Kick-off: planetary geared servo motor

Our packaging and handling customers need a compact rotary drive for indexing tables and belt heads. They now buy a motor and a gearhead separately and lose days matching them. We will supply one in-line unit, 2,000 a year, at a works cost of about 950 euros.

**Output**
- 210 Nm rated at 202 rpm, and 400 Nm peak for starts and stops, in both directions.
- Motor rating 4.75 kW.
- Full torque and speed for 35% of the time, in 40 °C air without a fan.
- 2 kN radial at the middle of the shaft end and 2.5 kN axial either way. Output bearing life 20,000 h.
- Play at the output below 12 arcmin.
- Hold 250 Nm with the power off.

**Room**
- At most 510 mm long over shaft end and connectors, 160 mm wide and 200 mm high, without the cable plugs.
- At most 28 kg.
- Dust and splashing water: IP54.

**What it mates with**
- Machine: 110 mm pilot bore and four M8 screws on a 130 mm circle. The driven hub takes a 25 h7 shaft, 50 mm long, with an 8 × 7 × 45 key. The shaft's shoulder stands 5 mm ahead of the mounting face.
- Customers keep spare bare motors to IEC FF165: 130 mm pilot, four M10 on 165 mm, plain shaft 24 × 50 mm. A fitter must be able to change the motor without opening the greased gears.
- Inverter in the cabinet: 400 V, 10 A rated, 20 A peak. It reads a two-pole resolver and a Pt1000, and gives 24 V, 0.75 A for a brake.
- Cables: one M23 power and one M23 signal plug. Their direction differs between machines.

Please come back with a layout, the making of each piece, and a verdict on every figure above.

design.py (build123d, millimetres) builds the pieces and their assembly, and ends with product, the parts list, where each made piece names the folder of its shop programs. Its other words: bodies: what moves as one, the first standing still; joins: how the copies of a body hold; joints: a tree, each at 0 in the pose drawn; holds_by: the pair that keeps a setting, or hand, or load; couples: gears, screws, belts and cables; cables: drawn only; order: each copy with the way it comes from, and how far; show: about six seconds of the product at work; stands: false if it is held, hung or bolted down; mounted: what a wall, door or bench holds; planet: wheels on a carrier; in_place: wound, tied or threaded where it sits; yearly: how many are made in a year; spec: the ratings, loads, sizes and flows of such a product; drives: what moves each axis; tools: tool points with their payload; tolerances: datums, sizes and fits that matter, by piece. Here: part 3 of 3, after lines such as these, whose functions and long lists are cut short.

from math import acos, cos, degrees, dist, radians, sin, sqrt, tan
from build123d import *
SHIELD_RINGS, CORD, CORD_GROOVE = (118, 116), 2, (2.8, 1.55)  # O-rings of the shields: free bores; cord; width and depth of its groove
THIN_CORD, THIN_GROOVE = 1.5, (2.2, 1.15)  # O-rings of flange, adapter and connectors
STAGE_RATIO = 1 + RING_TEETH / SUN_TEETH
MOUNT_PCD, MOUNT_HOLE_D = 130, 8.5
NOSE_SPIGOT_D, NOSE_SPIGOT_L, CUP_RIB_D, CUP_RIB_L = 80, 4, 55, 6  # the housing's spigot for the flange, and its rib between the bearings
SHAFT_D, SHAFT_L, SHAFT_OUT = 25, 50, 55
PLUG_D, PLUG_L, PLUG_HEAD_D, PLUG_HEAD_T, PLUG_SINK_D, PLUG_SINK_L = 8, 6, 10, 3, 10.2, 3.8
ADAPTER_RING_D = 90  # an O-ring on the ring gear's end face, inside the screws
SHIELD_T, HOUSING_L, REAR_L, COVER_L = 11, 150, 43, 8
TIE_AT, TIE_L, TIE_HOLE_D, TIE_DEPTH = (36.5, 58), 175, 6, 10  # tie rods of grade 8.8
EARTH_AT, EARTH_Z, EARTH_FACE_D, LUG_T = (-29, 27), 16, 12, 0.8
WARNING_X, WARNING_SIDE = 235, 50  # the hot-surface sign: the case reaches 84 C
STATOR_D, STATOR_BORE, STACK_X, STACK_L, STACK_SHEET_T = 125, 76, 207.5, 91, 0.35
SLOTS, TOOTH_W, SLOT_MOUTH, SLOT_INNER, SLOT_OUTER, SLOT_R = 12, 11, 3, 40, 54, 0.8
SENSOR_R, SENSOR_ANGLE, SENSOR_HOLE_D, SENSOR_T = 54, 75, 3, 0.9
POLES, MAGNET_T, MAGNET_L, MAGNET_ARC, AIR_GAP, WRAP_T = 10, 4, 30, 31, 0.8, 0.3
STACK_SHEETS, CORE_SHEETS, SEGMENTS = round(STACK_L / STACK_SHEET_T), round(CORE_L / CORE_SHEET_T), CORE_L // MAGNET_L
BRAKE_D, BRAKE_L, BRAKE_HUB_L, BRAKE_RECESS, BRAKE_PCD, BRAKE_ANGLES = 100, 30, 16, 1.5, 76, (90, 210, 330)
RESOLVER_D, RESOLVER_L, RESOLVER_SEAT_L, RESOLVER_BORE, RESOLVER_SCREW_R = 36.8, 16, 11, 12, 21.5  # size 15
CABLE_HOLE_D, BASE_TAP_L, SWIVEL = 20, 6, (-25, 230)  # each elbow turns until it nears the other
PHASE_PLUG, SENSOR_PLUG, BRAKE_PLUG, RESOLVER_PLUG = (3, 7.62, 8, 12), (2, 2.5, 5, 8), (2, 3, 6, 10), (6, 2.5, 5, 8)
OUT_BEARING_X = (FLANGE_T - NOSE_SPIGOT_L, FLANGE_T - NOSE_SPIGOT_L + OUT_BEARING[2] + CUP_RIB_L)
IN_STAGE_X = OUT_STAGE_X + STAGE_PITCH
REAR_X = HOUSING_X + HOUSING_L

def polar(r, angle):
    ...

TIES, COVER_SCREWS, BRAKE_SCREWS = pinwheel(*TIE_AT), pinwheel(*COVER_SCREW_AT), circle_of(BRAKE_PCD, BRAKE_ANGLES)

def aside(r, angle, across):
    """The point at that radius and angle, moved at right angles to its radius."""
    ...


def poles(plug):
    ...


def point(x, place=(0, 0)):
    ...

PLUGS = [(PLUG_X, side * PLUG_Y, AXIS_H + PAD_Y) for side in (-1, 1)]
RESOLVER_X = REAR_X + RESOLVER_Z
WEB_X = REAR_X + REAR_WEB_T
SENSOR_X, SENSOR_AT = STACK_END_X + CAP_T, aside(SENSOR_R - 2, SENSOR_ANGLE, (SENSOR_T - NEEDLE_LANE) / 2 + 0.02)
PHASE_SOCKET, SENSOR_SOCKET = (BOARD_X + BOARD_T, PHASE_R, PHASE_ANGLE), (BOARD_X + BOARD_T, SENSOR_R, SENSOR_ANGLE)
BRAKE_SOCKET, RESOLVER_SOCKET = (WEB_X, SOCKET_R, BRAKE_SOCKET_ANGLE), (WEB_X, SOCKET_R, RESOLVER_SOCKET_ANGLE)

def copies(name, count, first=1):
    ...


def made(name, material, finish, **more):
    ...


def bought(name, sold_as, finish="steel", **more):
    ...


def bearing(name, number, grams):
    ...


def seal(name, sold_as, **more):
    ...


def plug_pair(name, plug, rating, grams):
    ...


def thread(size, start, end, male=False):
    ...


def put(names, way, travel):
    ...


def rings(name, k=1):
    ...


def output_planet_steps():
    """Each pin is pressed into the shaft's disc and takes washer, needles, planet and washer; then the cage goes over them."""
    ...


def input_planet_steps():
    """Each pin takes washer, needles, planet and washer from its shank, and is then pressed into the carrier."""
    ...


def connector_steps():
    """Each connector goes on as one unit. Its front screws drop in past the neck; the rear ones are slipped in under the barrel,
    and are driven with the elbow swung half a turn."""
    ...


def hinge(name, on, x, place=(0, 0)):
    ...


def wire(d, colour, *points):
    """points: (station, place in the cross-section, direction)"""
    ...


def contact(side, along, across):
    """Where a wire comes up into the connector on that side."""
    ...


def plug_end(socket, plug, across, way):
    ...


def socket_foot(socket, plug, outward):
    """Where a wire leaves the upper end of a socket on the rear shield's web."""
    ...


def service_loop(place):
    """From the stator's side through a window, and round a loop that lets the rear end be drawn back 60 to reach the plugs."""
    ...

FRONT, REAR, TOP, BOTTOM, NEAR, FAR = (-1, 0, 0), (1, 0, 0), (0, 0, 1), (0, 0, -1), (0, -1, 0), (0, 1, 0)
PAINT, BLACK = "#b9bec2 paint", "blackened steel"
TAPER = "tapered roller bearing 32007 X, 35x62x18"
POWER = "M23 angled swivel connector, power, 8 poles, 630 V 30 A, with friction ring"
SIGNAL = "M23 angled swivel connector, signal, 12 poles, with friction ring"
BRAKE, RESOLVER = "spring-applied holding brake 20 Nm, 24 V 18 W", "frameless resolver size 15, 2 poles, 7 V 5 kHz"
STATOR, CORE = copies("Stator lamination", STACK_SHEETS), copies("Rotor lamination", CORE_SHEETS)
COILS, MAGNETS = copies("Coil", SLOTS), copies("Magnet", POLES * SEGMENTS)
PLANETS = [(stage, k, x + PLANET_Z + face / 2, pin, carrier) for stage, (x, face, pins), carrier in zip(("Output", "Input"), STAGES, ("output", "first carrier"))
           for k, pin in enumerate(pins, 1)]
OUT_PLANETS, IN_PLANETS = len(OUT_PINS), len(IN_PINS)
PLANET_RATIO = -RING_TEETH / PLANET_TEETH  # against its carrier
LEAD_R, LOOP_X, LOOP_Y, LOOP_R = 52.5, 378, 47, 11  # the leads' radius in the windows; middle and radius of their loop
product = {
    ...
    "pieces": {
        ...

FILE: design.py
        **made("Front shield", "aluminium A356", PAINT, threads=[thread(5, (*p, SHIELD_T), (*p, 0)) for p in TIES]),
        **made("Motor housing", "aluminium 6063-T6", PAINT),
        **made("Rear shield", "aluminium A356", PAINT),
        **made("Rear cover", "aluminium A380", PAINT),
        **made("Cover gasket", "rubber FKM", "black rubber"),
        **made("Rating label", "PET", "white plastic"),
        **made("Stator lamination", "electrical steel M270-35A", "steel"),
        **made("End insulator", "PPS-GF40", "black plastic"),  # for a winding of class F
        **made("Ring board", "FR4", "green plastic"),
        **made("Motor shaft", "steel C45", "steel"),
        **made("Rotor lamination", "electrical steel M400-50A", "steel"),
        **made("Balancing ring", "stainless steel 304", "stainless steel"),
        **bought("Coil", "enamelled copper winding wire 0.9 mm, grade 2, class 200, 52 turns", "copper", material="copper", grams=71),
        **bought("Slot liner", "aramid paper slot liner 0.3 mm", "#e6dcb8 plastic", material="aramid paper", grams=1.3, flexible=True),
        **bought("Slot wedge", "pultruded glass-epoxy slot wedge with phase separator, class H", "#b7c48a plastic", material="glass epoxy", grams=4.6),
        **bought("Magnet", "NdFeB N38SH arc magnet 30 x 4, 31 degrees", "nickel", grams=17),
        **bought("Rotor wrap", "aramid tape in epoxy, 0.3 mm", "#c9a227 plastic", material="aramid", grams=8),
        **bought("Temperature sensor", "Pt1000 temperature sensor in a flat sleeve", "white plastic", grams=0.15),
        **bought("Brake body", BRAKE, "zinc steel", grams=1200, threads=[thread(5, (*p, 0), (*p, -10)) for p in BRAKE_SCREWS]),
        **bought("Brake disc", BRAKE, "dark grey plastic", grams=60),
        **bought("Brake hub", "toothed hub for a 20 Nm holding brake, bore 25 with keyway", grams=75),
        **bought("Resolver stator", RESOLVER, grams=62),
        **bought("Resolver rotor", RESOLVER, grams=28),
        **bought("Power connector base", POWER, PAINT, material="zinc", grams=30),
        **bought("Power connector elbow", POWER, PAINT, material="zinc", grams=95),
        **bought("Signal connector base", SIGNAL, PAINT, material="zinc", grams=30),
        **bought("Signal connector elbow", SIGNAL, PAINT, material="zinc", grams=90),
        **bought("Earth lug", "ring cable lug DIN 46234 4-2.5", "tin", material="copper", grams=1.3),
        **plug_pair("Phase", PHASE_PLUG, "630 V 25 A", 3), **plug_pair("Sensor", SENSOR_PLUG, "250 V 3 A", 0.4),
        **plug_pair("Brake", BRAKE_PLUG, "250 V 5 A", 0.7), **plug_pair("Resolver", RESOLVER_PLUG, "250 V 3 A", 0.9),
        **bought("Output bearing inner ring", TAPER, grams=150), **bought("Output bearing outer ring", TAPER, grams=75),
        **bought("Bearing spacer", "support ring DIN 988 S 35x45x2.5, ground in steps of 0.02", material="spring steel"),
        **bearing("Hub bearing", 6906, 50), **bearing("Front bearing", 6205, 130), **bearing("Rear bearing", 6204, 105),
        **bought("Output needle cage", "needle roller bearing cage K 15x19x24", grams=15),
        **bought("Input needle cage", "needle roller bearing cage K 15x19x13", grams=8),
        **seal("Output seal", "radial shaft seal DIN 3760 A 35x52x7", grams=14),
        **seal("Hub seal", "radial shaft seal DIN 3760 A 30x47x7", grams=12),
        **seal("Flange O-ring", f"ORING {NOSE_SPIGOT_D}x{THIN_CORD}"),
        **seal("Adapter O-ring", f"ORING {ADAPTER_RING_D}x{THIN_CORD}"),
        **seal("Front O-ring", f"O-ring ISO 3601, bore {SHIELD_RINGS[0]}, cord {CORD}, stretched 3% in its groove"),
        **seal("Rear O-ring", f"O-ring ISO 3601, bore {SHIELD_RINGS[1]}, cord {CORD}, stretched 3% in its groove"),
        **seal("Connector O-ring", "ORING 22x1.5"),
        **bought("Output circlip", "retaining clip, circlip DIN 471 35x1.5", BLACK, material="spring steel", flexible=True),
        **bought("Hub circlip", "retaining clip, circlip DIN 471 30x1.5", BLACK, material="spring steel", flexible=True),
        **bought("Clamp circlip", "retaining clip, circlip DIN 471 27x1.2", BLACK, material="spring steel", flexible=True),
        **bought("Shaft circlip", "retaining clip, circlip DIN 471 25x1.2", BLACK, material="spring steel", flexible=True),
        **bought("Adapter circlip", "retaining clip, circlip DIN 472 47x1.75", BLACK, material="spring steel", flexible=True),
        **bought("Shield circlip", "retaining clip, circlip DIN 472 52x2", BLACK, material="spring steel", flexible=True),
        **bought("Wave spring", "wave spring washer 46 x 39 x 0.5, free height 4, 130 N", material="spring steel", flexible=True),
        **bought("Output key", "parallel key DIN 6885 A 8x7x45"),
        **bought("Brake key", "parallel key DIN 6885 A 8x7x14"),
        **bought("Sun key", "parallel key DIN 6885 A 5x5x14"),
        **bought("Flange dowel", "ISO2338 6x12"), **bought("Adapter dowel", "ISO2338 5x12"), **bought("Housing dowel", "ISO2338 4x10"),
        **bought("Brake dowel", "ISO2338 4x10"), **bought("Stator pin", "grooved pin ISO 8740 5x10", "stainless steel"),
        **bought("Flange screw", "ISO4762 M8x20", BLACK),
        **bought("Adapter screw", "ISO4762 M6x35", BLACK),
        **bought("Cage screw", "ISO4762 M6x35", BLACK),
        **bought("Clamp screw", "ISO4762 M6x20", BLACK),
        **bought("Motor screw", "low head socket screw DIN 7984 M10x25", BLACK, threads=[thread(10, (0, 0, 0), (0, 0, -25), male=True)]),
        **bought("Tie rod", f"ROD M5x{TIE_L}", "zinc steel"), **bought("Tie nut", "ISO4032 M5", "zinc steel"),
        **bought("Brake screw", "ISO4762 M5x12", "zinc steel"),
        **bought("Centre screw", "ISO4762 M5x12", "zinc steel"),
        **bought("Cover screw", "ISO4762 M5x18", "zinc steel"),
        **bought("Resolver screw", "ISO4762 M3x8", "zinc steel"),
        **bought("Earth screw", "ISO4762 M4x8", "zinc steel"),
        **bought("Connector screw", "ISO7380 M3x8", "zinc steel"),
        **bought("Access plug", "screw plug with collar M8x6, collar 10, hexagon socket 5", "zinc steel",
                 threads=[thread(PLUG_D, (0, 0, 0), (0, 0, -PLUG_L), male=True)]),
        **bought("Centre washer", "large washer ISO 7093 5.3 x 15, captive on its screw", "zinc steel"),
        **bought("Resolver cleat", "synchro clamp for M3, 9 across", "zinc steel"),
        **bought("Earth washer", "serrated lock washer DIN 6798 A 4.3", "zinc steel"),
        **bought("Tie sealing washer", "self-centring bonded sealing washer M5, 10 x 1", "zinc steel"),
        **bought("Lead grommet", "silicone grommet strip, cut to length", "black rubber", material="silicone"),
        **bought("Warning label", f"self-adhesive hot surface warning label ISO 7010 W017, side {WARNING_SIDE}", "yellow plastic", material="PET"),
    },
    "bodies": {
        "frame": ["Output flange-1"],
        "output": ["Output shaft-1", "Output key-1", "Output circlip-1", "Bearing spacer-1", "Thrust button-1", "Carrier cage-1", *copies("Cage screw", OUT_PLANETS),
                   *copies("Output bearing inner ring", 2), *copies("Output pin", OUT_PLANETS), *copies("Thrust washer", 2 * OUT_PLANETS)],
        "first carrier": ["First carrier-1", "Output sun-1", "Thrust button-2", *copies("Input pin", IN_PLANETS),
                          *copies("Thrust washer", 2 * IN_PLANETS, 2 * OUT_PLANETS + 1)],
        "rotor": ["Motor shaft-1", *CORE, *MAGNETS, "Rotor wrap-1", *copies("Balancing ring", 2), *copies("Shaft circlip", 2),
                  "Front bearing inner ring-1", "Rear bearing inner ring-1", "Brake key-1", "Brake hub-1", "Brake disc-1", "Resolver rotor-1", "Centre washer-1",
                  "Centre screw-1", "Input hub-1", "Hub bearing inner ring-1", "Hub circlip-1", "Clamp ring-1", "Clamp screw-1", "Clamp circlip-1",
                  "Input sun-1", "Sun key-1"],
        **{f"{stage.lower()} planet {k}": [f"{stage} planet-{k}", f"{stage} needle cage-{k}"] for stage, k, *_ in PLANETS},
        "power elbow": ["Power connector elbow-1"],
        "signal elbow": ["Signal connector elbow-1"],
    },
    # Every screw, tie rod and nut but the earth screw has thread-locking compound, and the stator pin sealant; cage and clamp screws are of grade 12.9
    "joins": [
        ["Output seal-1", "Output flange-1", "press"], ["Hub seal-1", "Adapter-1", "press"],
        ["Flange dowel-1", "Output flange-1", "press"], ["Adapter dowel-1", "Adapter-1", "press"], ["Brake dowel-1", "Rear shield-1", "press"],
        *[[dowel, "Motor housing-1", "press"] for dowel in (*copies("Housing dowel", 2), "Stator pin-1")],
        ["Bearing housing-1", "Ring gear body-1", "press"],
        *[[ring, "Bearing housing-1", "press"] for ring in copies("Output bearing outer ring", 2)],
        *[[ring, "Output shaft-1", "press"] for ring in copies("Output bearing inner ring", 2)],
        ["Output key-1", "Output shaft-1", "press"], ["Sun key-1", "Input hub-1", "press"], ["Brake key-1", "Motor shaft-1", "press"],
        ["Thrust button-1", "Output shaft-1", "press"], ["Thrust button-2", "Output sun-1", "press"],
        *[[pin, cheek, "press"] for pin in copies("Output pin", OUT_PLANETS) for cheek in ("Output shaft-1", "Carrier cage-1")],
        *[[pin, "First carrier-1", "press"] for pin in copies("Input pin", IN_PLANETS)],
        ["Output sun-1", "First carrier-1", "press"], ["Input sun-1", "Input hub-1", "press"], ["Hub bearing inner ring-1", "Input hub-1", "press"],
        ["Clamp ring-1", "Input hub-1", "clamp"], ["Input hub-1", "Motor shaft-1", "clamp"],
        ["Front bearing inner ring-1", "Motor shaft-1", "press"], ["Rear bearing inner ring-1", "Motor shaft-1", "press"],
        *[[sheet, "Motor shaft-1", "press"] for sheet in CORE + copies("Balancing ring", 2)],
        # Each magnet is bonded to all the sheets under it, and the wrap to all the magnets; one of them is named
        *[[magnet, CORE[(k // POLES * 2 + 1) * CORE_SHEETS // SEGMENTS // 2], "glue"] for k, magnet in enumerate(MAGNETS)],
        ["Rotor wrap-1", MAGNETS[0], "glue"],
        *[[sheet, behind, "glue"] for pack in (STATOR, CORE) for sheet, behind in zip(pack, pack[1:])],  # bonding varnish, baked in a stacking jig
        *[[sheet, "Motor housing-1", "press"] for sheet in STATOR],
        *[[liner, coil, "glue"] for liner, coil in zip(copies("Slot liner", SLOTS), COILS)],  # dipping varnish
        *[[wedge, liner, "glue"] for wedge, liner in zip(copies("Slot wedge", SLOTS), copies("Slot liner", SLOTS))],
        *[[coil, "End insulator-2", "tie"] for coil in COILS],  # each coil is wound tight round its tooth and both insulators
        *[[coil, "Ring board-1", "solder"] for coil in COILS],
        ["Temperature sensor-1", "Coil-3", "glue"], ["Rating label-1", "Motor housing-1", "glue"],
        ["Warning label-1", "Motor housing-1", "glue"],
        ["Phase socket-1", "Ring board-1", "solder"], ["Sensor socket-1", "Ring board-1", "glue"],
        ["Brake socket-1", "Rear shield-1", "glue"], ["Resolver socket-1", "Rear shield-1", "glue"],
        *[[f"{name} plug-1", f"{name} socket-1", "snap"] for name in ("Phase", "Sensor", "Brake", "Resolver")],
        *[[grommet, "Rear shield-1", "press"] for grommet in copies("Lead grommet", 2)],
    ],
    # Shaft and cage are screwed together for reaming their pin seats, and stay a marked pair.
    "tolerances": {"together": [["Output shaft", "Carrier cage"]]},
    "joints": [
        hinge("output", "frame", OUT_BEARING_X[1]),
        hinge("first carrier", "frame", IN_STAGE_X),
        hinge("rotor", "frame", STACK_X + STACK_L / 2),
        *[hinge(f"{stage.lower()} planet {k}", carrier, x, pin) for stage, k, x, pin, carrier in PLANETS],
        *[{"name": f"{kind.lower()} elbow", "type": "hinge", "on": "frame", "moves": f"{kind.lower()} elbow", "at": list(place), "axis": [0, 0, side],
           "range": list(SWIVEL), "holds_by": [f"{kind} connector elbow-1", f"{kind} connector base-1"]}
          for kind, place, side in zip(("Power", "Signal"), PLUGS, (-1, 1))],
    ],
    # The gear chamber holds 60 g of synthetic grease (to 150 C) for life, which isn't drawn
    "couples": [
        *[{"follows": f"{stage.lower()} planet {k}", "drive": carrier, "ratio": PLANET_RATIO, "planet": True,
           "between": [f"{stage} planet-{k}", "Ring gear body-1"]} for stage, k, _, _, carrier in PLANETS],
        {"follows": "first carrier", "drive": "output", "ratio": STAGE_RATIO, "planet": True, "between": ["Output sun-1", "Output planet-1"]},
        {"follows": "rotor", "drive": "first carrier", "ratio": STAGE_RATIO, "planet": True, "between": ["Input sun-1", "Input planet-1"]},
    ],
    # 14 Nm x 16 x 0.94 = 210 Nm at 3240 / 16 = 202.5 rpm; the inverter caps the motor's 53 Nm so that the output gives 400.
    # There the winding loses 145 W, the iron 80, the brake 18 and the gears up to 285; case and flange shed 270 W at a rise of 60 K.
    # So, as with any greased gearhead, the mean speed has a thermal limit: 210 Nm is continuous to 60 rpm, and for a 40% duty at full speed.
    # The inverter watches the mean current and speed, and the Pt1000 trips it at 145 C, which the insulators, the plugs, all the seals and the grease bear.
    "drives": [{"joint": "output", "by": ["Coil-1", "Magnet-1"], "rated": 210, "peak": 400, "speed": 1215, "brake": True}],
    "tools": [{"on": "Output shaft-1", "at": point(SHAFT_L / 2 - SHAFT_OUT), "payload_kg": 200}],

    # The inverter stands in a cabinet, behind 16 A fuses; its stop circuit (safe torque off) cuts the phases and drops the brake.
    # Phases U, V, W: inverter, 400 V, 10 A rated, 20 A at the cap; power connector, three 2.5 mm2 leads, phase plug, ring board, twelve coils in star.
    # Earth: power connector, 2.5 mm2 lead, lug on the rear shield.
    # Brake: the inverter's 24 V, 0.75 A brake output; power connector, two 0.5 mm2 leads, brake plug.
    # Resolver: the inverter's 7 V, 5 kHz excitation and its sine and cosine inputs; signal connector, three twisted pairs, resolver plug.
    # Pt1000: the inverter's 2 mA sensor input; signal connector, two 0.14 mm2 leads, sensor plug.
    "cables": [
        *[wire(2.8, colour, plug_end(PHASE_SOCKET, PHASE_PLUG, across, REAR), *service_loop(polar(LEAD_R, a)), contact(-1, 0, y))
          for colour, across, a, y in zip(("brown", "black", "grey"), poles(PHASE_PLUG), (106, 111, 116), (7, 3.5, 0))],
        wire(2.8, "green", (REAR_X + EARTH_Z + 2.2, (EARTH_AT[0], EARTH_AT[1] + 14), TOP), contact(-1, 2.2, -5)),
        *[wire(1.5, colour, (REAR_X + BRAKE_RECESS, polar(48.3, a), REAR), (WEB_X + 2, polar(48.3, a), REAR), (WEB_X + 11, (-35, z), (1, -2, 0)), (WEB_X + 21, (y, z - 3), REAR),
               (WEB_X + 30, (y, z - 12), BOTTOM), plug_end(BRAKE_SOCKET, BRAKE_PLUG, across, FRONT))
          for colour, across, a, y, z in zip(("red", "blue"), poles(BRAKE_PLUG), (122, 126), (-43, -46), (40, 37))],
        *[wire(1.5, colour, socket_foot(BRAKE_SOCKET, BRAKE_PLUG, out), (WEB_X + 3, (-38 - out, 45 + out), (0, 1, 1)), contact(-1, -6, -2 - out))
          for colour, out in (("red", -1), ("blue", 1))],
        *[wire(2, colour, (RESOLVER_X + RESOLVER_L - 2.5, polar(16, a), (0, *polar(1, a))), plug_end(RESOLVER_SOCKET, RESOLVER_PLUG, across, FRONT))
          for colour, a, across in (("red", 50, 5), ("yellow", 40, 0), ("blue", 30, -5))],
        *[wire(2, colour, socket_foot(RESOLVER_SOCKET, RESOLVER_PLUG, out), (WEB_X + 7, (31 + out, 45 + out), (0, -1, 2)), contact(1, -2, 2 + 1.2 * out))
          for colour, out in (("red", -2), ("yellow", 0), ("blue", 2))],
        *[wire(1, colour, (SENSOR_X, aside(SENSOR_R - 2 + out, SENSOR_ANGLE, -1), REAR), (SENSOR_SOCKET[0], polar(SENSOR_R + out, SENSOR_ANGLE), REAR))
          for colour, out in (("white", 0.6), ("black", -0.6))],
        *[wire(1, colour, plug_end(SENSOR_SOCKET, SENSOR_PLUG, across, REAR), *service_loop(aside(LEAD_R, SENSOR_ANGLE - 2, across)), contact(1, 1, -5 - across))
          for colour, across in zip(("white", "black"), poles(SENSOR_PLUG))],
    ],
    "order": [
        {"put": ["Ring gear body-1"]},
        {"group": "bearing housing", "steps": [{"put": ["Bearing housing-1"]}, put("Output bearing outer ring-1", FRONT, 25), put("Output bearing outer ring-2", REAR, 25)]},
        put("@bearing housing", FRONT, 45),
        {"group": "output stage", "steps": [{"put": ["Output shaft-1"]}, put("Thrust button-1", REAR, 10), put("Output bearing inner ring-2", FRONT, 115),
                                            *output_planet_steps()]},
        # The spacer is picked so that the circlip leaves the two bearings 0.02 of preload.
        put("@output stage", REAR, 195), put("Output bearing inner ring-1", FRONT, 90), put("Bearing spacer-1", FRONT, 70),
        put("Output circlip-1", FRONT, 70), put("Flange O-ring-1", FRONT, 75),
        {"group": "flange", "steps": [{"put": ["Output flange-1"]}, put("Output seal-1", REAR, 20), put("Flange dowel-1", REAR, 15)]},
        put("@flange", FRONT, 75), put(copies("Flange screw", 4), FRONT, 35), put("Output key-1", FAR, 10),
        {"group": "input stage", "steps": [{"put": ["First carrier-1"]}, put("Output sun-1", FRONT, 15), put("Thrust button-2", REAR, 10), *input_planet_steps()]},
        put("@input stage", REAR, 70),
        {"group": "adapter", "steps": [
            {"put": ["Adapter-1"]}, put("Hub seal-1", FRONT, 15), put("Adapter O-ring-1", FRONT, 10), put("Adapter dowel-1", FRONT, 15),
            {"group": "hub", "steps": [{"put": ["Input hub-1"]}, put(rings("Hub bearing"), FRONT, 45), put("Hub circlip-1", FRONT, 35)]},
            put("@hub", REAR, 80), put("Adapter circlip-1", REAR, 40), put("Sun key-1", FAR, 10), put("Input sun-1", FRONT, 20),
            {"group": "clamp", "steps": [{"put": ["Clamp ring-1"]}, put("Clamp screw-1", NEAR, 35)]}, put("@clamp", REAR, 35), put("Clamp circlip-1", REAR, 20)]},
        put("@adapter", REAR, 30), put(copies("Adapter screw", 4), REAR, 70),
        {"group": "motor", "steps": [
            {"put": ["Motor housing-1"]}, put("Housing dowel-1", FRONT, 10), put("Housing dowel-2", REAR, 10), put("Stator pin-1", BOTTOM, 12),
            {"group": "stator", "steps": [
                {"put": STATOR[:1]}, *[put(sheet, REAR, 2) for sheet in STATOR[1:]], put(copies("Slot liner", SLOTS), REAR, 100),
                put("End insulator-1", FRONT, 10), put("End insulator-2", REAR, 10), {"put": COILS, "in_place": "wound"},
                put(copies("Slot wedge", SLOTS), REAR, 110), put("Temperature sensor-1", REAR, 30),
                {"group": "board", "steps": [{"put": ["Ring board-1"]}, put(["Phase socket-1", "Sensor socket-1"], REAR, 10)]}, put("@board", REAR, 10)]},
            # The housing is heated to 200 C, which opens its bore by 0.53, to take the stator.
            put("@stator", FRONT, 135),
            {"group": "front end", "steps": [
                {"put": ["Front shield-1"]}, put(rings("Front bearing"), FRONT, 25), put("Shield circlip-1", FRONT, 10), put("Front O-ring-1", REAR, 10)]},
            put("@front end", FRONT, 25), put(copies("Tie rod", 4), REAR, 180),
            {"group": "rotor", "steps": [
                {"put": ["Motor shaft-1"]}, put("Balancing ring-1", REAR, 180),
                {"group": "core", "steps": [{"put": CORE[:1]}, *[put(sheet, REAR, 2) for sheet in CORE[1:]]]}, put("@core", REAR, 180),
                *[put(MAGNETS[j * POLES:(j + 1) * POLES], REAR, 95) for j in range(SEGMENTS)], put("Balancing ring-2", REAR, 90),
                {"put": ["Rotor wrap-1"], "in_place": "wound"}, put("Brake key-1", FAR, 10), put("Brake hub-1", REAR, 70), put("Shaft circlip-2", REAR, 55),
                # The rear end is built, wired and tested on the bench; the leads' crimped contacts clip into the connectors.
                {"group": "rear end", "steps": [
                    {"put": ["Rear shield-1"]}, put("Rear O-ring-1", FRONT, 10), put("Wave spring-1", FRONT, 30), put(rings("Rear bearing"), FRONT, 30),
                    put(copies("Lead grommet", 2), FRONT, 20), put("Brake dowel-1", FRONT, 20), put(["Brake body-1", "Brake disc-1"], FRONT, 15),
                    put(copies("Brake screw", 3), REAR, 55), put(["Brake socket-1", "Resolver socket-1"], REAR, 40), put("Brake plug-1", REAR, 40),
                    put("Earth lug-1", REAR, 30), put("Earth washer-1", REAR, 30), put("Earth screw-1", REAR, 40), *connector_steps()]},
                # The bare rotor stands on its drive end on the anvil. The rear end is turned until the brake's disc finds the hub's teeth,
                # and a sleeve through the resolver's seat presses the bearing's inner ring home.
                put("@rear end", REAR, 70)]},
            # A guide holds the rotor against the magnets' pull, and halts it 60 short for the two plugs, whose slack is drawn back through
            # the windows as it closes. The ram bears on the shaft's rear end, and a tube backs the front bearing's inner ring.
            put(["Phase plug-1", "Sensor plug-1"], REAR, 35), put("@rotor", REAR, 230), put("Shaft circlip-1", FRONT, 55),
            put(copies("Tie sealing washer", 4), REAR, 45), put(copies("Tie nut", 4), REAR, 45),
            put(["Resolver stator-1", "Resolver rotor-1"], REAR, 25), put(["Centre washer-1", *copies("Resolver cleat", 2)], REAR, 15),
            put(["Centre screw-1", *copies("Resolver screw", 2)], REAR, 25), put("Resolver plug-1", REAR, 40),
            put("Cover gasket-1", REAR, 5), put("Rear cover-1", REAR, 20), put(copies("Cover screw", 4), REAR, 25), put(["Rating label-1", "Warning label-1"], TOP, 5)]},
        # The clamp screw goes in loose, and is tightened through the access hole once the motor is on
        put("@motor", REAR, 55), put(copies("Motor screw", 4), REAR, 30), put("Access plug-1", NEAR, 15),
    ],
    "show": [{"move": {"output": 180}, "seconds": 1.2}, {"move": {"output": 90}, "seconds": 0.8}, {"move": {"output": 720}, "seconds": 2, "steady": True},
             {"move": {"power elbow": 120, "signal elbow": 120}, "seconds": 1}, {"move": {"power elbow": 0, "signal elbow": 0}, "seconds": 1}],
    "stands": False,
    "mounted": ["Output flange-1"],
    "spec": {
        "grams": 24000,
        "size": [457, 140, 181], "volts": 400, "watts": 4750, "ip": 54,
        "mates": [["Output flange-1", f"PCD {MOUNT_PCD}"]],
        "loads": [{"on": "Output shaft-1", "newtons": 2000, "way": [0, 0, -1], "at": point(SHAFT_L / 2 - SHAFT_OUT)},
                  {"on": "Output shaft-1", "newtons": 2500, "way": list(REAR), "at": point(-SHAFT_OUT)}, {"joint": "output", "newton_metres": 400}],
    },
}
